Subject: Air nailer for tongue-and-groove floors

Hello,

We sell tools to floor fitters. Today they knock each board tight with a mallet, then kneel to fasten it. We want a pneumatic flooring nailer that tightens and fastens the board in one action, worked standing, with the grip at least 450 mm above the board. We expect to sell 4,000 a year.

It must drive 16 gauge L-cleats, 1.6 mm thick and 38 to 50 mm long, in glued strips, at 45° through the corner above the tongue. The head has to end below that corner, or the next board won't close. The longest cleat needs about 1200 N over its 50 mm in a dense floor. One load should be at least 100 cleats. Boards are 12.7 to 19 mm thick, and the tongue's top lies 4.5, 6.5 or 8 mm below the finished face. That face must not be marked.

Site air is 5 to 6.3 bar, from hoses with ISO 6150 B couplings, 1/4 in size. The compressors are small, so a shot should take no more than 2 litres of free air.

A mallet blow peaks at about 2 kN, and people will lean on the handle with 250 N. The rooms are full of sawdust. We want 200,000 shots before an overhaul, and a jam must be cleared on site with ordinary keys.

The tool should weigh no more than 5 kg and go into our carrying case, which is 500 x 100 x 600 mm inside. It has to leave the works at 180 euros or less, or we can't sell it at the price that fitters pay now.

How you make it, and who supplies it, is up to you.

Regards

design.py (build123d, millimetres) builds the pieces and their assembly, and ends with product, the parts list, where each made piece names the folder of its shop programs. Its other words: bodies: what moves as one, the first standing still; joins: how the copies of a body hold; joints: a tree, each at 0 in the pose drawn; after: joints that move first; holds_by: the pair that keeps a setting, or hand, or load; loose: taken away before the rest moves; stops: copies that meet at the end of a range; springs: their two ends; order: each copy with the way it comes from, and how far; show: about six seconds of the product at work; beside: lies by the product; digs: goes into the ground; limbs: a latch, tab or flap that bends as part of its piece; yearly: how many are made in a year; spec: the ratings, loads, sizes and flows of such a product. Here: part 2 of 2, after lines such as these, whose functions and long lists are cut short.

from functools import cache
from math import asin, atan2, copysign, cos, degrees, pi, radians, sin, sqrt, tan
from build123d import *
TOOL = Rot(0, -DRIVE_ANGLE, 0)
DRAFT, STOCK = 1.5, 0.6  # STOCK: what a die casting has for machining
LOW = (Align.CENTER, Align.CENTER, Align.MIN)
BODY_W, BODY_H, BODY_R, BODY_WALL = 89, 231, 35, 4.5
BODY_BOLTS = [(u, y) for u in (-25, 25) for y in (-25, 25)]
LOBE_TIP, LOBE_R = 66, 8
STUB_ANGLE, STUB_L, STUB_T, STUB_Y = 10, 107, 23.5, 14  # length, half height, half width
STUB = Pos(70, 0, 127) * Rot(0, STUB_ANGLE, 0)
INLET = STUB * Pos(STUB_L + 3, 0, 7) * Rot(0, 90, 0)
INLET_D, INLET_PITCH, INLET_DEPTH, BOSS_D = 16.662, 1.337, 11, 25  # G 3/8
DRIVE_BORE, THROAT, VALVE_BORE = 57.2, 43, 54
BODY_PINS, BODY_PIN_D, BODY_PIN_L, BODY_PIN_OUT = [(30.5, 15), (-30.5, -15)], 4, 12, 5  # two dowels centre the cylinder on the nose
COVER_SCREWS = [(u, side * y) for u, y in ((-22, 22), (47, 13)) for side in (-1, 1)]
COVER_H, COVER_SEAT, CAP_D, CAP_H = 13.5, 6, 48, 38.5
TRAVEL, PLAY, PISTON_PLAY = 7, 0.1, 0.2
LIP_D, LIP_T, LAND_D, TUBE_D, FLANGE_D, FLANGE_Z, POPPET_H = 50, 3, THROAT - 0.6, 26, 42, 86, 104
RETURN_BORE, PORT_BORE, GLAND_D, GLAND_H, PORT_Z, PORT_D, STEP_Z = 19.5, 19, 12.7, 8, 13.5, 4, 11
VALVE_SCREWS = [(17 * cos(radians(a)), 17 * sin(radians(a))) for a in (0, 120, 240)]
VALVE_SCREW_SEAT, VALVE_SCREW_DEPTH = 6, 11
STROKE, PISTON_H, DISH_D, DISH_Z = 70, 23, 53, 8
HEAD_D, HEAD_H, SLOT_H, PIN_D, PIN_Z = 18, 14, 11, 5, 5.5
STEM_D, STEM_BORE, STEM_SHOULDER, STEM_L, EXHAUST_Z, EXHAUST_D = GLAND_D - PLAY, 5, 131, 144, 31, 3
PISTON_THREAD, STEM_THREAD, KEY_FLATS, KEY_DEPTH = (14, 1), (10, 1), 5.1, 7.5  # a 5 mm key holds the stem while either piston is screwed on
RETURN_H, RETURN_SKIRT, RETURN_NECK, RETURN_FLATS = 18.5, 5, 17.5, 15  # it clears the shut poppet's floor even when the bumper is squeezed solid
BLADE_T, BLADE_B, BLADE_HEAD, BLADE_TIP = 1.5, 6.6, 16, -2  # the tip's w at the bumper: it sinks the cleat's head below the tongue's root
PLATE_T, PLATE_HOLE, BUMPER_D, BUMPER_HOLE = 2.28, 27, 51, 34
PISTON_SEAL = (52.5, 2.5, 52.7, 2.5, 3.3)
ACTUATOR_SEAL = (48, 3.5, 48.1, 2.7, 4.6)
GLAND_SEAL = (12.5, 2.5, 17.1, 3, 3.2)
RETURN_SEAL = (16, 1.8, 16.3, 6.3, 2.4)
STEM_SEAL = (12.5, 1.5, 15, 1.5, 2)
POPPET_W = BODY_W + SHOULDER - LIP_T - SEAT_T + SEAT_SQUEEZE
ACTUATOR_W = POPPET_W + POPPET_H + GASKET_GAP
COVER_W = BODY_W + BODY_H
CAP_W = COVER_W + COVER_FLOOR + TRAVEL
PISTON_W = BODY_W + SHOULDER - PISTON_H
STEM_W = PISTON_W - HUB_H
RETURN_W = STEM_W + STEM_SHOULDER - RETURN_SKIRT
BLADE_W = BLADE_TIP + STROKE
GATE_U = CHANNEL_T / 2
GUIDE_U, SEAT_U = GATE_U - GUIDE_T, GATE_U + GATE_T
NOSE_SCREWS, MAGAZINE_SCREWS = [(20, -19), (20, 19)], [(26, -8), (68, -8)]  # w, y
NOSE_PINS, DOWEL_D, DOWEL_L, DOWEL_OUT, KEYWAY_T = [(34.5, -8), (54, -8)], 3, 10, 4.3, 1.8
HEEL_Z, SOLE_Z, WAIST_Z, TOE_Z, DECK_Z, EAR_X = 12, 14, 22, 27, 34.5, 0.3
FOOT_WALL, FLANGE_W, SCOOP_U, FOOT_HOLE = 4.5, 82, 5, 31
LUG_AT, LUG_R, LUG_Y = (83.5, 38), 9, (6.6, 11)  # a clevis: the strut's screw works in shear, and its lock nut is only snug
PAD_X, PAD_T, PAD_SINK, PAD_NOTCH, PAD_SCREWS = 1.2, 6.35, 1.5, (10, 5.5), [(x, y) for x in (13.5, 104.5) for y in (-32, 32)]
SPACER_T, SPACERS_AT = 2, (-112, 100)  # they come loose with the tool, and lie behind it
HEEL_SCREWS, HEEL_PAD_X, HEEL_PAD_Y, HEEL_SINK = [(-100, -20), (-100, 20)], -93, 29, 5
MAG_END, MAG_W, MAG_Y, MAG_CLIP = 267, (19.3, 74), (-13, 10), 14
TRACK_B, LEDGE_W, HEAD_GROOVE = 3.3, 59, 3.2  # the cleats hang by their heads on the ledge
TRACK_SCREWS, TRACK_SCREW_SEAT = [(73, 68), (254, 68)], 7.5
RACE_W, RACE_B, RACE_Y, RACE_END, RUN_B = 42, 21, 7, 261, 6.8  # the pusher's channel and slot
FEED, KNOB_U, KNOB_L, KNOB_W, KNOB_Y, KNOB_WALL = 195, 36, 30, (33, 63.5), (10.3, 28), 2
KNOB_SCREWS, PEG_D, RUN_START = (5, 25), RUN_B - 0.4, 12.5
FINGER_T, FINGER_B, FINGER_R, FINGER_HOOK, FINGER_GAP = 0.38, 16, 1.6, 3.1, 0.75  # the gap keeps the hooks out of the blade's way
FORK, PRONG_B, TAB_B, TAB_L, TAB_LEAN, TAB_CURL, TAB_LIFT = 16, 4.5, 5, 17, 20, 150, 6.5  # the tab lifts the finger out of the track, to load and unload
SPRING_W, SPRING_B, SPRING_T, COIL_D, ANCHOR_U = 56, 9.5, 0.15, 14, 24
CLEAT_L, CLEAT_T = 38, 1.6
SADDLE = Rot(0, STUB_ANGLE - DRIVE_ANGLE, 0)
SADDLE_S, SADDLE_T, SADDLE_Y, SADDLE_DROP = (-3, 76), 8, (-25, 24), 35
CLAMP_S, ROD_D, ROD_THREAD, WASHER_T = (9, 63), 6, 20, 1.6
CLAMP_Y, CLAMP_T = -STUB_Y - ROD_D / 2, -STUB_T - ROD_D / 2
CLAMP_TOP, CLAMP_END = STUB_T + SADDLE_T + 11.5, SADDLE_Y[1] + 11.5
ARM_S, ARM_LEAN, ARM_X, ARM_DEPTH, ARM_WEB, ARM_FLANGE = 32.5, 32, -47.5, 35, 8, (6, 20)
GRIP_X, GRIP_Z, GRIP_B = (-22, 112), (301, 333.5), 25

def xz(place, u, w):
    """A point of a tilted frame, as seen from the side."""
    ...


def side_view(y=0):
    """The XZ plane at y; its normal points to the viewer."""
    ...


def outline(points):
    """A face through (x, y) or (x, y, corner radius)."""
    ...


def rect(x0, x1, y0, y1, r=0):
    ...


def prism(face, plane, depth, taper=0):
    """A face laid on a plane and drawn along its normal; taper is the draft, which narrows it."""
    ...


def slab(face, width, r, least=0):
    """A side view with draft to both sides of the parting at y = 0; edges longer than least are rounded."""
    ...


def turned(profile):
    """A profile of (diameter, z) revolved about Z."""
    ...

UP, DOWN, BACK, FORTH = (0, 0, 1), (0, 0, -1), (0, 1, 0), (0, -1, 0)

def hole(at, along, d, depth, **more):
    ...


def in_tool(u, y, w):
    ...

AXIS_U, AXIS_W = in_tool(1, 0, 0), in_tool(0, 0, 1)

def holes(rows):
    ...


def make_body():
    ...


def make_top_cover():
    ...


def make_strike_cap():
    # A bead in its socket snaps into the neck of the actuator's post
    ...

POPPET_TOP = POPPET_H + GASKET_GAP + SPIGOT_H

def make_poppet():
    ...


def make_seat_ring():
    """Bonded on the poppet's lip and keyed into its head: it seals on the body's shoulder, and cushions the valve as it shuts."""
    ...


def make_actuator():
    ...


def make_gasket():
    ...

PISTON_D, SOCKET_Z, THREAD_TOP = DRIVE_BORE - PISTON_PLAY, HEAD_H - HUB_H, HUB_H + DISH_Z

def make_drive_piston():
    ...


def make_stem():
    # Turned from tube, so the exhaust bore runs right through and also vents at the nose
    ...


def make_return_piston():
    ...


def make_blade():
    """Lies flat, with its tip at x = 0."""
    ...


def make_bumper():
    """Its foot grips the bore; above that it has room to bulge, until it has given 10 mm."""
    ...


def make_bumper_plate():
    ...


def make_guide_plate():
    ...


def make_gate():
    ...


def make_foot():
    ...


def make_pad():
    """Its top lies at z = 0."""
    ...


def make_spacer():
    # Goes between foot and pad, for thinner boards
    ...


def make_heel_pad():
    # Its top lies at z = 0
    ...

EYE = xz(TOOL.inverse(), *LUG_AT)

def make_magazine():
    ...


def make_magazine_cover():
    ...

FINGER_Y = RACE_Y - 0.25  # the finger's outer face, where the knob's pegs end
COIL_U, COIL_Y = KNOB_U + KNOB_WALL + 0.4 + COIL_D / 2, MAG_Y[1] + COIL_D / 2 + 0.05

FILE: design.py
def make_pusher():
    u0, u1, (w0, w1), (y0, y1), t = KNOB_U, KNOB_U + KNOB_L, KNOB_W, KNOB_Y, KNOB_WALL
    with BuildPart() as knob:
        add(prism(rect(u0, u1, w0, w1, 3), side_view(y0), y0 - y1, 1))
        fillet(knob.faces().sort_by(Axis.Y)[-1].edges(), 2)
        add(prism(rect(u0 + t, u0 + t + COIL_D + 1.2, SPRING_W - SPRING_B / 2 - 0.7, SPRING_W + SPRING_B / 2 + 0.7, 0.5), side_view(y0), -COIL_D - 1, 1), mode=Mode.SUBTRACT)
        add(prism(rect(u0 + COIL_D + 2 * t + 1, u1 - t, SPRING_W - SPRING_B / 2 - 0.7, w1 - t, 1), side_view(y0), -COIL_D - 1, 1), mode=Mode.SUBTRACT)
        add(prism(rect(u0 + t, u1 - t, w0 + t, SPRING_W - SPRING_B / 2 - 0.7 - t, 1), side_view(y1), y1 - y0 - t, 1), mode=Mode.SUBTRACT)
        add(prism(rect(u0 + KNOB_SCREWS[0], u0 + KNOB_SCREWS[1], RACE_W - t / 2, RACE_W + t / 2), side_view(y0), y0 - FINGER_Y, 1))  # ties the pegs together
        for u in KNOB_SCREWS:
            with Locations(Plane((u0 + u, FINGER_Y, RACE_W), z_dir=BACK)):
                Cylinder(PEG_D / 2, 9, align=LOW)
                Cylinder(2.3 / 2, 7.2, align=LOW, mode=Mode.SUBTRACT)
    return knob.part


FINGER_FLAT, FINGER_HOLES = KNOB_L + 1, [(-2 - u, 0) for u in KNOB_SCREWS]
BEND_R = FINGER_R + FINGER_T / 2

HOOK = Vector(KNOB_U - 2 - GATE_U - FINGER_GAP, FINGER_Y) - Vector(1, 2) * (FINGER_R + FINGER_T)  # from one bend's centre to the other's
FINGER_ANGLE = degrees(atan2(HOOK.Y, HOOK.X) + asin(2 * BEND_R / HOOK.length))
FINGER_REACH, FINGER_LIP = sqrt(HOOK.length ** 2 - 4 * BEND_R ** 2), FINGER_HOOK - FINGER_R - FINGER_T
TAB_BEND, TAB_RELIEF, TAB_END = 90 + FINGER_ANGLE + TAB_LEAN, 1, 2


def make_finger():
    """Its flat part lies on z = 0 and ends at x = 0. Two sprung prongs bear on the magazine's ribs, and their hooks span the track; between them the tab turns outward."""
    with BuildLine() as middle:
        flat = Line((-FINGER_FLAT, FINGER_T / 2), (0, FINGER_T / 2))
        bend = JernArc(flat @ 1, flat % 1, BEND_R, FINGER_ANGLE)
        ramp = Line(bend @ 1, bend @ 1 + (bend % 1) * FINGER_REACH)
        hook = JernArc(ramp @ 1, ramp % 1, BEND_R, -90 - FINGER_ANGLE)
        Line(hook @ 1, hook @ 1 + (hook % 1) * FINGER_LIP)
    fork, way = ramp @ (FORK / FINGER_REACH), ramp % 0
    with BuildLine() as tab:
        root = Line(fork, fork + way * TAB_RELIEF)
        turn = JernArc(root @ 1, way, BEND_R, -TAB_BEND)
        rise = Line(turn @ 1, turn @ 1 + (turn % 1) * TAB_L)
        curl = JernArc(rise @ 1, rise % 1, BEND_R, TAB_CURL)
        Line(curl @ 1, curl @ 1 + (curl % 1) * TAB_END)
    across = Plane((fork.X, 0, fork.Y), x_dir=BACK, z_dir=(way.X, 0, way.Y))
    with BuildPart() as finger:
        with BuildSketch(Plane.YZ.offset(-FINGER_FLAT)):
            Rectangle(FINGER_B, FINGER_T, align=(Align.CENTER, Align.MIN))
        sweep(path=Plane.XZ * middle.wire())
        with Locations(across):
            Box(FINGER_B - 2 * PRONG_B, FINGER_B, FINGER_REACH, align=LOW, mode=Mode.SUBTRACT)
        with BuildSketch(across):
            Rectangle(TAB_B, FINGER_T)
        sweep(path=Plane.XZ * tab.wire())
        with Locations(*FINGER_HOLES):
            Hole(3.2 / 2)
    return finger.part


def make_spring_coil():
    with BuildPart() as coil:
        Cylinder(COIL_D / 2, SPRING_B)
        Hole(11.4 / 2)
    return coil.part


def make_spring_band():
    """The drawn-out end of the constant-force spring, along z from its eye."""
    with BuildPart() as band:
        extrude(Plane.XZ * rect(-SPRING_B / 2, SPRING_B / 2, -4, COIL_U - ANCHOR_U), SPRING_T / 2, both=True)
        with Locations(Plane.XZ):
            Hole(3.2 / 2)
    return band.part


def make_cleat():
    """Hangs by its head, whose underside is at z = 0."""
    with BuildPart() as cleat:
        extrude(Plane.YZ * outline([(-3, 0), (0.2, 0), (0.2, 5 - CLEAT_L), (1.6, 1.5 - CLEAT_L), (3.1, 5 - CLEAT_L), (3.1, 1.5), (-3, 1.5)]), CLEAT_T / 2, both=True)
    return cleat.part


# ---- Handle

def arm():
    """The T section, swept from the saddle to the grip."""
    foot = Vector(*xz(SADDLE, ARM_S, STUB_T + 4))
    knee = (ARM_X, foot.Y + (foot.X - ARM_X) / tan(radians(ARM_LEAN)))
    with BuildLine() as path:
        FilletPolyline(foot, knee, (ARM_X, GRIP_Z[0] - 38), radius=70)
        JernArc((ARM_X, GRIP_Z[0] - 38), (0, 1), 38, -73.5)
    (t, b), web = ARM_FLANGE, ARM_WEB / 2
    half = [(0.3, b / 2, 2.5), (t - 0.3, b / 2, 2.5), (t, web, 3), (ARM_DEPTH - 0.1, web, 3)]
    section = outline([(0, 0), *half, (ARM_DEPTH, 0), *[(x, -y, r) for x, y, r in half[::-1]]])
    lean = Vector(-sin(radians(ARM_LEAN)), 0, cos(radians(ARM_LEAN)))
    with BuildPart() as part:
        sweep(Plane((foot.X, 0, foot.Y), x_dir=(-lean.Z, 0, lean.X), z_dir=lean) * section, Plane.XZ * path.wire())
    return part.part


@cache
def handle_casting():
    (s0, s1), (x0, x1), (z0, z1), top = SADDLE_S, GRIP_X, GRIP_Z, STUB_T + SADDLE_T
    grip = [(x0 - 2, z0 - 2.6), (x0 + 11, z0, 30), (x1 - 7, z0, 6), (x1 - 3, z0 - 12.5, 4.9), (x1 + 8, z0 - 12.5, 4.9), (x1 - 4, z1, 8), (x0 - 4, z1, 30), (x0 - 12, z1 - 2)]
    gusset = [(*xz(SADDLE, ARM_S - 16, top - 5), 3), (*xz(SADDLE, s1 - 1.5, top - 5), 3), (*xz(SADDLE, s1 - 1.5, top + 6), 10), (ARM_X - 14, 226, 3), (ARM_X - 14, 125, 20)]
    angle = [(SADDLE_Y[0], STUB_T), (STUB_Y, STUB_T), (STUB_Y, -SADDLE_DROP), (SADDLE_Y[1], -SADDLE_DROP), (SADDLE_Y[1], top, 3), (SADDLE_Y[0], top, 1.5)]
    with BuildPart() as saddle:
        add(prism(outline(angle), Plane.YZ.offset(s0), s1 - s0))
        add(prism(rect(CLAMP_S[0] + 10, CLAMP_S[1] - 9, STUB_T - 5, STUB_T + 1.5, 1), side_view(STUB_Y), 45), mode=Mode.SUBTRACT)
        for s in CLAMP_S:
            add(prism(rect(s - 3.7, s + 3.7, -SADDLE_DROP - 10, CLAMP_T + 3.7, 3.5), side_view(STUB_Y), -12, -DRAFT), mode=Mode.SUBTRACT)
    with BuildPart() as handle:
        add(arm())
        add(SADDLE * saddle.part)
        add(slab(outline(gusset), ARM_WEB - 1, 2.5))
        seat = Plane(SADDLE).offset(top)
        fillet([e for e in handle.edges() if all(abs(seat.to_local_coords(e @ t).Z) < 0.01 for t in (0, 0.5, 1)) and all(abs(v.Y) < 11 for v in e.vertices())], 1.2)
        add(slab(outline([(ARM_X - 4.5, z0 - 26), (ARM_X - 0.5, z0 - 26), (ARM_X + 14, z0 - 3), (x0 + 10, z0 + 3), (x0 + 1, z1 - 6)]), ARM_FLANGE[1] - 1.5, 2, least=45))
        add(slab(outline(grip), GRIP_B, 4.5))
        label = prism(rect(0, 84, z0 + 10, z1 - 10, 2), side_view(-GRIP_B / 2 - 1), -1.8, 30)
        add([label, label.mirror(Plane.XZ)], mode=Mode.SUBTRACT)
    return handle.part


HANDLE_HOLES = [hole((SADDLE * Pos(s, CLAMP_Y, STUB_T)).position, Plane(SADDLE).z_dir, 7, SADDLE_T + 1) for s in CLAMP_S]


def make_handle():
    with BuildPart() as handle:
        add(handle_casting())
        add(holes(HANDLE_HOLES), mode=Mode.SUBTRACT)
    return handle.part


CLAMP_R = LOBE_R + ROD_D / 2


def make_clamp_bolt():
    with BuildPart() as bolt:
        with BuildLine(Plane.YZ):
            FilletPolyline((CLAMP_Y, CLAMP_TOP), (CLAMP_Y, CLAMP_T), (CLAMP_END, CLAMP_T), radius=CLAMP_R)
        with BuildSketch(Plane.XY.offset(CLAMP_TOP)), Locations((0, CLAMP_Y)):
            Circle(ROD_D / 2)
        sweep()
    return bolt.part


# ---- Bought parts

def make_air_plug():
    """ISO 6150 B quick plug, 1/4 in size, with an R 3/8 thread; z = 0 at the inlet's face."""
    with BuildPart() as plug:
        add(turned([(9, -INLET_DEPTH), (INLET_D, -INLET_DEPTH), (INLET_D, 4), (12, 4), (12, 21), (8, 23), (8, 26.5), (11, 28.5), (11, 31), (8, 32.5), (8, 37.5), (7, 38), (5.5, 38), (5.5, 10), (9, 8)]))
        with BuildSketch(Plane.XY.offset(4)):
            RegularPolygon(17.5 / 2, 6, major_radius=False)
            Circle(5.5, mode=Mode.SUBTRACT)
        extrude(amount=7)
    return plug.part


def screw(d, length, head, key):
    """head: its profile of (diameter, z) from the shank on; key: the socket across flats."""
    with BuildPart() as part:
        add(turned([(0, -length), (0.8 * d, -length), (d, 0.1 * d - length), *head, (0, head[-1][1])]))
        with BuildSketch(Plane.XY.offset(head[-1][1])):
            RegularPolygon(key / 2, 6, major_radius=False)
        extrude(amount=-0.5 * d, mode=Mode.SUBTRACT)
    return part.part


def cap_screw(d, length):
    head, key = {3: (5.5, 2.5), 4: (7, 3), 5: (8.5, 4), 6: (10, 5)}[d]
    return screw(d, length, [(d, 0), (head, 0), (head, 0.9 * d), (0.9 * head, d)], key)


def sunk_screw(d, length):
    return screw(d, length, [(d, -0.62 * d), (2.24 * d, 0)], {4: 2.5, 5: 3, 6: 4}[d])


def tapping_screw():
    return turned([(0, -6.5), (0.6, -6.5), (2.9, -4.2), (2.9, 0), (5.5, 0), (5.5, 1.4), (3.6, 2.4), (0, 2.4)])


def lock_nut(d):
    flats, high, total = {5: (8, 4.7, 6.2), 6: (10, 5.2, 7)}[d]
    with BuildPart() as nut:
        with BuildSketch():
            RegularPolygon(flats / 2, 6, major_radius=False)
        extrude(amount=high)
        with Locations((0, 0, high)):
            Cone(0.47 * flats, 0.4 * flats, total - high, align=LOW)
        Hole(d / 2)
    return nut.part


def ring(bore, outside, high):
    return turned([(bore, 0), (outside, 0), (outside, high), (bore, high)])


def o_ring(seal):
    return Part() + Torus((seal[0] + seal[1]) / 2, seal[1] / 2)


def dowel(d, length):
    return turned([(0, 0), (0.8 * d, 0), (d, 0.1 * d), (d, length - 0.1 * d), (0.8 * d, length), (0, length)])


# ---- Places

def at(u=0, y=0, w=0, toward=UP):
    """A place in the tool's frame, with its z toward the given way."""
    return TOOL * Plane((u, y, w), z_dir=toward).location


def flat_at(u, w=0):
    return TOOL * Plane((u, 0, w), x_dir=UP, z_dir=(-1, 0, 0)).location


def seal_at(w, seal):
    return at(w=w + seal[3] + seal[4] / 2)


ON_STUB, FRONT, FLIP = at(w=BODY_W) * STUB, (-1, 0, 0), Rot(180, 0, 0)
FINGER_AT = TOOL * Plane((KNOB_U - 2, FINGER_Y, RACE_W), x_dir=FRONT, z_dir=FORTH).location
CLAMP_ENDS = [ON_STUB * p for s in CLAMP_S for p in (Pos(s, CLAMP_Y, STUB_T + SADDLE_T), Pos(s, SADDLE_Y[1], CLAMP_T) * Rot(-90, 0, 0))]

if __name__ == "__main__":
    assembly = Compound(children=[
        at(w=BODY_W) * make_body(),  # Body-1
        at(w=COVER_W) * make_top_cover(),  # Top cover-1
        *[at(*p, COVER_W + COVER_SEAT) * cap_screw(4, 16) for p in COVER_SCREWS],  # Cover screw
        at(w=CAP_W) * make_strike_cap(),  # Strike cap-1
        at(w=ACTUATOR_W) * make_actuator(),  # Actuator-1
        seal_at(ACTUATOR_W, ACTUATOR_SEAL) * o_ring(ACTUATOR_SEAL),  # Actuator ring-1
        *[at(*p, ACTUATOR_W + VALVE_SCREW_SEAT) * cap_screw(4, 16) for p in VALVE_SCREWS],  # Actuator screw
        at(w=POPPET_W + POPPET_H) * make_gasket(),  # Gasket-1

        at(w=POPPET_W) * make_poppet(),  # Poppet-1
        at(w=POPPET_W) * make_seat_ring(),  # Seat ring-1
        seal_at(POPPET_W, GLAND_SEAL) * o_ring(GLAND_SEAL),  # Gland ring-1
        at(w=STEM_W) * make_stem(),  # Stem-1
        seal_at(RETURN_W, STEM_SEAL) * o_ring(STEM_SEAL),  # Stem ring-1
        at(w=RETURN_W) * make_return_piston(),  # Return piston-1
        seal_at(RETURN_W, RETURN_SEAL) * o_ring(RETURN_SEAL),  # Return ring-1
        at(w=PISTON_W) * make_drive_piston(),  # Drive piston-1
        seal_at(PISTON_W, PISTON_SEAL) * o_ring(PISTON_SEAL),  # Piston ring-1
        flat_at(BLADE_T / 2, BLADE_W) * make_blade(),  # Blade-1
        at(8, 0, STEM_W + PIN_Z, FRONT) * dowel(PIN_D, 16),  # Blade pin-1
        at(w=BODY_W + PLATE_T) * make_bumper(),  # Bumper-1
        at(w=BODY_W) * make_bumper_plate(),  # Bumper plate-1
        *[at(*p, BODY_W - BODY_PIN_OUT) * dowel(BODY_PIN_D, BODY_PIN_L) for p in BODY_PINS],  # Body pin
        Location() * make_foot(),  # Foot-1

        *[at(u, y, FLANGE_W, DOWN) * cap_screw(6, 20) for u, y in BODY_BOLTS],  # Body screw
        flat_at(GATE_U) * make_guide_plate(),  # Guide plate-1
        flat_at(SEAT_U) * make_gate(),  # Gate-1
        *[at(GUIDE_U, y, w, FRONT) * cap_screw(5, 16) for w, y in NOSE_SCREWS],  # Nose screw
        *[at(SEAT_U - DOWEL_OUT + DOWEL_L, y, w, FRONT) * dowel(DOWEL_D, DOWEL_L) for w, y in NOSE_PINS],  # Nose pin
        TOOL * make_magazine(),  # Magazine-1
        *[at(GUIDE_U, y, w, FRONT) * cap_screw(4, 16) for w, y in MAGAZINE_SCREWS],  # Magazine screw
        TOOL * make_magazine_cover(),  # Magazine cover-1
        *[at(u, TRACK_SCREW_SEAT, w, BACK) * cap_screw(4, 20) for u, w in TRACK_SCREWS],  # Track screw
        at(EYE[0], -LUG_Y[1], EYE[1], FORTH) * sunk_screw(5, 30),  # Strut screw-1
        at(EYE[0], LUG_Y[1], EYE[1], BACK) * lock_nut(5),  # Strut nut-1
        TOOL * make_pusher(),  # Pusher-1
        FINGER_AT * make_finger(),  # Finger-1
        *[at(KNOB_U + u, FINGER_Y - FINGER_T, RACE_W, FORTH) * tapping_screw() for u in KNOB_SCREWS],  # Finger screw
        at(COIL_U, COIL_Y, SPRING_W) * make_spring_coil(),  # Feed spring coil-1
        TOOL * Plane((ANCHOR_U, MAG_Y[1] + SPRING_T / 2, SPRING_W), x_dir=UP, z_dir=(1, 0, 0)).location * make_spring_band(),  # Feed spring-1
        at(ANCHOR_U, MAG_Y[1] + SPRING_T, SPRING_W, BACK) * cap_screw(3, 6),  # Spring screw-1
        at(w=LEDGE_W) * make_cleat(),  # Cleat-1
        Pos(0, 0, SOLE_Z) * make_pad(),  # Pad-1
        *[Pos(*p, SOLE_Z - PAD_T + PAD_SINK) * FLIP * sunk_screw(6, 16) for p in PAD_SCREWS],  # Pad screw
        *[Pos(*SPACERS_AT, k * SPACER_T) * make_spacer() for k in range(2)],  # Spacer
        Pos(0, 0, HEEL_Z) * make_heel_pad(),  # Heel pad-1
        *[Pos(*p, HEEL_SINK) * FLIP * sunk_screw(4, 16) for p in HEEL_SCREWS],  # Heel screw
        Pos(ON_STUB.position) * make_handle(),  # Handle-1
        *[ON_STUB * Pos(s, 0, 0) * make_clamp_bolt() for s in CLAMP_S],  # Clamp bolt
        *[p * ring(6.4, 18, WASHER_T) for p in CLAMP_ENDS],  # Clamp washer
        *[p * Pos(0, 0, WASHER_T) * lock_nut(6) for p in CLAMP_ENDS],  # Clamp nut
        at(w=BODY_W) * INLET * make_air_plug(),  # Air plug-1
    ])

ORANGE, BLACK = "#ee8a12 paint", "#1b1b1d paint"


def made(folder, material, finish, **more):
    return dict(folder=folder, material=material, finish=finish, **more)


def bought(name, finish="blackened steel", **more):
    return dict(bought=name, finish=finish, **more)


def thread(male, size, start, end):
    return {"male": male, "d": size[0], "pitch": size[1], "from": start, "to": end}


def seal(row):
    return bought(f"ORING {row[0]}x{row[1]}", "black rubber", material="rubber NBR")


def copies(name, count):
    return [f"{name}-{k + 1}" for k in range(count)]


def put(names, way, travel=40):
    return {"put": names, "from": way, "travel": travel}


SPRING = "constant-force spring, stainless steel 301, 0.15 x 9.5 x 380, coil 11.4 inside, 6.6 N"
RUN_UP = BLADE_W - LEDGE_W - 1.5  # until the blade meets the cleat's head
# Threads that are set with medium thread locker, which a key undoes, and which also seals the drive piston's
LOCKED = [("Drive piston", 1, "Stem-1"), ("Return piston", 1, "Stem-1"), ("Actuator screw", 3, "Poppet-1"), ("Cover screw", 4, "Body-1"), ("Body screw", 4, "Body-1"), ("Nose screw", 2, "Foot-1"),
          ("Pad screw", 4, "Foot-1"), ("Heel screw", 2, "Foot-1"), ("Magazine screw", 2, "Magazine-1"), ("Track screw", 2, "Magazine-1"), ("Spring screw", 1, "Magazine cover-1")]
BAR, RESERVOIR_CM3, DEAD_CM3, CLEAT_FORCE, LONGEST_CLEAT = 6.3, 390, 18, 1200, 50
# A shot is fed by the reservoir alone, whose air expands: the thrust is the mean over the stroke, and so is the work of sinking the longest cleat
AREA = pi / 4 * (DRIVE_BORE ** 2 - RETURN_BORE ** 2)
THRUST = sum(AREA * ((BAR + 1) * (RESERVOIR_CM3 / (RESERVOIR_CM3 + DEAD_CM3 + AREA * s / 1000)) ** 1.4 - 1) / 10 for s in range(STROKE)) / STROKE
STUB_UP, STUB_OUT = Plane(ON_STUB).z_dir, Plane(ON_STUB).x_dir

product = {
    "name": "Pneumatic flooring nailer",
    "yearly": 4000,
    "pieces": {
        "Body": made("body", "aluminium A356", ORANGE),  # also aged to T6, and its pores sealed with resin
        "Handle": made("handle", "aluminium A356", ORANGE),  # aged to T6 likewise
        "Top cover": made("top_cover", "aluminium A380", BLACK),
        "Foot": made("foot", "aluminium A380", BLACK),
        "Magazine": made("magazine", "aluminium A380", BLACK),
        "Magazine cover": made("magazine_cover", "aluminium A380", BLACK),
        "Strike cap": made("strike_cap", "rubber NBR", "black rubber"),
        "Bumper": made("bumper", "rubber NBR", "black rubber"),
        "Seat ring": made("seat_ring", "rubber NBR", "black rubber"),
        "Gasket": made("gasket", "rubber NBR", "black rubber"),
        "Actuator": made("actuator", "aluminium 7075-T6", "aluminium"),
        "Poppet": made("poppet", "aluminium 6061-T6", "aluminium"),
        "Stem": made("stem", "aluminium 7075-T6", "aluminium", threads=[thread(True, PISTON_THREAD, [0, 0, HEAD_H], [0, 0, THREAD_TOP]), thread(True, STEM_THREAD, [0, 0, STEM_SHOULDER], [0, 0, STEM_L])]),
        "Drive piston": made("drive_piston", "aluminium 7075-T6", "aluminium", threads=[thread(False, PISTON_THREAD, [0, 0, SOCKET_Z], [0, 0, DISH_Z])]),
        "Return piston": made("return_piston", "aluminium 7075-T6", "aluminium", threads=[thread(False, STEM_THREAD, [0, 0, RETURN_SKIRT], [0, 0, RETURN_H])]),
        "Blade": made("blade", "tool steel O1", "steel"),
        "Bumper plate": made("bumper_plate", "steel C45", "zinc steel"),
        "Guide plate": made("guide_plate", "alloy steel 42CrMo4", "zinc steel"),
        "Gate": made("gate", "alloy steel 42CrMo4", "blackened steel"),
        "Pad": made("pad", "HDPE", "#efeadb plastic"),
        "Spacer": made("spacer", "PP", "#efeadb plastic"),
        "Heel pad": made("heel_pad", "HDPE", "black plastic"),
        "Pusher": made("pusher", "PA6-GF30", "black plastic"),
        "Finger": made("finger", "stainless spring steel 301", "stainless steel", flexible=True),
        "Clamp bolt": made("clamp_bolt", "bolt steel 23MnB4", "blackened steel", threads=[thread(True, (6, 1), [0, CLAMP_Y, CLAMP_TOP], [0, CLAMP_Y, CLAMP_TOP - ROD_THREAD]), thread(True, (6, 1), [0, CLAMP_END, CLAMP_T], [0, CLAMP_END - ROD_THREAD, CLAMP_T])]),
        # The plug's taper thread is drawn parallel, without its sealing tape
        "Air plug": bought("quick-connect air plug ISO 6150 B 1/4, male thread R 3/8", "zinc steel", material="steel", grams=32, threads=[thread(True, (INLET_D, INLET_PITCH), [0, 0, 4], [0, 0, -INLET_DEPTH])]),
        "Actuator ring": seal(ACTUATOR_SEAL), "Gland ring": seal(GLAND_SEAL),
        "Stem ring": seal(STEM_SEAL), "Return ring": seal(RETURN_SEAL), "Piston ring": seal(PISTON_SEAL),
        "Blade pin": bought("ISO2338 5x16", "steel"),
        "Cover screw": bought("ISO4762 M4x16"), "Actuator screw": bought("ISO4762 M4x16"), "Body screw": bought("ISO4762 M6x20"),
        "Nose screw": bought("ISO4762 M5x16"), "Magazine screw": bought("ISO4762 M4x16"), "Track screw": bought("ISO4762 M4x20", "zinc steel"),
        "Strut screw": bought("ISO10642 M5x30"), "Strut nut": bought("ISO7040 M5"), "Finger screw": bought("TAPPING 2.9x6.5", "zinc steel"),
        "Spring screw": bought("ISO4762 M3x6"), "Pad screw": bought("ISO10642 M6x16", "zinc steel"), "Heel screw": bought("ISO10642 M4x16", "zinc steel"),
        "Nose pin": bought("ISO2338 3x10", "steel"), "Body pin": bought("ISO2338 4x12", "steel"),
        "Clamp washer": bought("large or penny washer ISO7093 M6, 18 x 1.6", material="mild steel", grams=2.79),
        "Clamp nut": bought("ISO7040 M6", "zinc steel"),
        "Feed spring coil": bought(SPRING, "stainless steel", material="stainless spring steel 301", grams=3.9),
        "Feed spring": bought(SPRING, "stainless steel", material="stainless spring steel 301", grams=0.3, flexible=True),
        "Cleat": bought("flooring L-cleat, 16 gauge x 38", "steel", material="steel", grams=1.4, prop=True),
    },
    "bodies": {
        "frame": ["Body-1"],
        "valve": ["Strike cap-1", "Actuator-1", "Actuator ring-1", *copies("Actuator screw", 3), "Gasket-1", "Poppet-1", "Seat ring-1", "Gland ring-1"],
        "driver": ["Stem-1", "Stem ring-1", "Return piston-1", "Return ring-1", "Drive piston-1", "Piston ring-1", "Blade-1", "Blade pin-1"],
        "pusher": ["Pusher-1", "Finger-1", *copies("Finger screw", 2), "Feed spring coil-1"],
        "cleat": ["Cleat-1"],
    },
    "joins": [["Strike cap-1", "Actuator-1", "snap"], ["Bumper-1", "Body-1", "press"], ["Seat ring-1", "Poppet-1", "overmould"], ["Spacer-2", "Spacer-1", "rests"],
              *[[pin, "Magazine-1", "press"] for pin in copies("Nose pin", 2)], *[[pin, "Body-1", "press"] for pin in copies("Body pin", 2)],
              *[[copy, piece, "glue"] for name, count, piece in LOCKED for copy in copies(name, count)]],
    "joints": [
        {"name": "valve", "type": "slide", "on": "frame", "moves": "valve", "at": in_tool(0, 0, ACTUATOR_W), "axis": -AXIS_W, "range": [0, TRAVEL], "holds_by": ["Actuator ring-1", "Body-1"]},
        {"name": "drive", "type": "slide", "on": "frame", "moves": "driver", "at": in_tool(0, 0, PISTON_W), "axis": -AXIS_W, "range": [0, STROKE], "after": {"cleat": STROKE - RUN_UP}, "holds_by": ["Piston ring-1", "Body-1"]},
        {"name": "feed", "type": "slide", "on": "frame", "moves": "pusher", "at": in_tool(KNOB_U, RACE_Y, RACE_W), "axis": AXIS_U, "range": [0, FEED]},
        {"name": "cleat", "type": "slide", "on": "frame", "moves": "cleat", "at": in_tool(0, 0, LEDGE_W), "axis": -AXIS_W, "range": [0, STROKE - RUN_UP], "loose": True},
    ],
    "stops": [
        {"joint": "valve", "at": 0, "between": ["Seat ring-1", "Body-1"]}, {"joint": "valve", "at": TRAVEL, "between": ["Strike cap-1", "Top cover-1"]},
        {"joint": "drive", "at": 0, "between": ["Drive piston-1", "Body-1"]}, {"joint": "drive", "at": STROKE, "between": ["Drive piston-1", "Bumper-1"]},
        {"joint": "feed", "at": 0, "between": ["Pusher-1", "Magazine cover-1"]}, {"joint": "feed", "at": FEED, "between": ["Pusher-1", "Magazine cover-1"]},
    ],
    # The band unrolls from its coil at a steady pull, and does not stretch
    "springs": [{"copy": "Feed spring-1", "from": ["frame", in_tool(ANCHOR_U, MAG_Y[1], SPRING_W)], "to": ["pusher", in_tool(COIL_U, MAG_Y[1], SPRING_W)]}],
    "limbs": [{"name": "finger", "of": "Finger-1", "box": [[0, -FINGER_B, -2 * TAB_L], [KNOB_U, FINGER_B, FINGER_B]], "at": FINGER_AT.position, "axis": -AXIS_W, "range": [0, TAB_LIFT], "after": {"feed": 30}}],
    "digs": ["Cleat-1", "Blade-1"],
    "beside": copies("Spacer", 2),
    "spec": {
        "size": [440, 90, 536], "grams": 4200, "mates": [["Body-1", "G3/8"]],  # the tool alone, without its loose spacers
        "loads": [{"in": "Body-1", "bar": BAR}, {"joint": "valve", "newtons": 2000},
                  {"on": "Handle-1", "newtons": 250, "way": DOWN, "at": ON_STUB.position + Vector(sum(GRIP_X) / 2, 0, GRIP_Z[1])}],
        "work": [{"drive": "drive", "by": "fluid", "out": "drive", "travel": STROKE, "newtons": round(CLEAT_FORCE * LONGEST_CLEAT / STROKE), "rated": round(THRUST)}],
        "flows": [{"of": "air", "bar": BAR, "in": (at(w=BODY_W) * INLET * Pos(0, 0, 36)).position, "out": in_tool((LIP_D + DISH_D) / 4, 0, POPPET_W - 2), "open": {"valve": TRAVEL}, "shut": {"valve": 0}, "bore": 5}],
    },
    "order": [
        {"put": ["Body-1"]}, put(copies("Body pin", 2), -AXIS_W, 15),
        {"group": "poppet", "steps": [{"put": ["Poppet-1"]}, put(["Seat ring-1"], AXIS_W, POPPET_TOP), put(["Gland ring-1"], -AXIS_W, 15)]},
        put(["@poppet"], -AXIS_W, 230),
        {"group": "driver", "steps": [{"put": ["Stem-1"]}, put(["Blade-1"], -AXIS_W, 20), put(["Blade pin-1"], AXIS_U, 20), put(["Drive piston-1"], AXIS_W, STEM_L + 5), put(["Piston ring-1"], -AXIS_W, 130)]},
        put(["@driver"], -AXIS_W, 230),
        {"group": "return piston", "steps": [{"put": ["Return piston-1"]}, put(["Return ring-1"], AXIS_W, 15), put(["Stem ring-1"], -AXIS_W, 10)]},
        put(["@return piston"], AXIS_W), put(["Bumper-1"], -AXIS_W, 50), put(["Bumper plate-1"], -AXIS_W), put(["Gasket-1"], AXIS_W),
        {"group": "actuator", "steps": [{"put": ["Actuator-1"]}, put(["Actuator ring-1"], -AXIS_W, 10)]},
        put(["@actuator"], AXIS_W), put(copies("Actuator screw", 3), AXIS_W, 65),
        put(["Top cover-1"], AXIS_W, 45), put(copies("Cover screw", 4), AXIS_W), put(["Strike cap-1"], AXIS_W),
        put(["Foot-1"], -AXIS_W), put(["Body screw-1", "Body screw-2"], -AXIS_W, 75), put(["Body screw-3", "Body screw-4"], -AXIS_W, 28),
        put(["Gate-1"], -AXIS_W, 90), put(["Guide plate-1"], -AXIS_W, 90), put(copies("Nose screw", 2), -AXIS_U, 20),
        {"group": "feed", "steps": [{"put": ["Magazine cover-1"]}, put(["Feed spring-1"], BACK), put(["Spring screw-1"], BACK), put(["Feed spring coil-1"], BACK), put(["Pusher-1"], BACK), put(["Finger-1"], FORTH), put(copies("Finger screw", 2), FORTH)]},
        {"group": "magazine", "steps": [{"put": ["Magazine-1"]}, put(copies("Nose pin", 2), -AXIS_U, 15), put(["@feed"], BACK), put(copies("Track screw", 2), BACK)]},
        put(["@magazine"], AXIS_U, 60), put(copies("Magazine screw", 2), -AXIS_U, 20), put(["Strut screw-1"], FORTH, 45), put(["Strut nut-1"], BACK, 15),
        put(["Pad-1"], DOWN), put(copies("Pad screw", 4), DOWN),
        put(["Heel pad-1"], DOWN), put(copies("Heel screw", 2), DOWN),
        put(["Handle-1"], BACK, 60),
        {"put": copies("Clamp bolt", 2), "from": -STUB_UP, "travel": 75},
        put(["Clamp washer-1", "Clamp washer-3"], STUB_UP, 15), put(["Clamp washer-2", "Clamp washer-4"], BACK, 15),
        put(["Clamp nut-1", "Clamp nut-3"], STUB_UP, 15), put(["Clamp nut-2", "Clamp nut-4"], BACK, 15),
        put(["Air plug-1"], STUB_OUT), put(["Cleat-1"], AXIS_U, MAG_END + 10), put(["Spacer-1"], UP), put(["Spacer-2"], UP),
    ],
    "show": [
        {"move": {"feed": FEED}, "seconds": 1}, {"move": {"finger": TAB_LIFT}, "seconds": 0.3}, {"move": {"finger": 0}, "seconds": 0.3}, {"move": {"feed": 0}, "seconds": 0.7},
        {"move": {"valve": TRAVEL}, "seconds": 0.5}, {"move": {"drive": RUN_UP}, "seconds": 0.3, "steady": True}, {"move": {"drive": STROKE, "cleat": STROKE - RUN_UP}, "seconds": 0.9, "steady": True},
        {"move": {"valve": 0}, "seconds": 0.6}, {"move": {"drive": 0}, "seconds": 1.5},
    ],
}
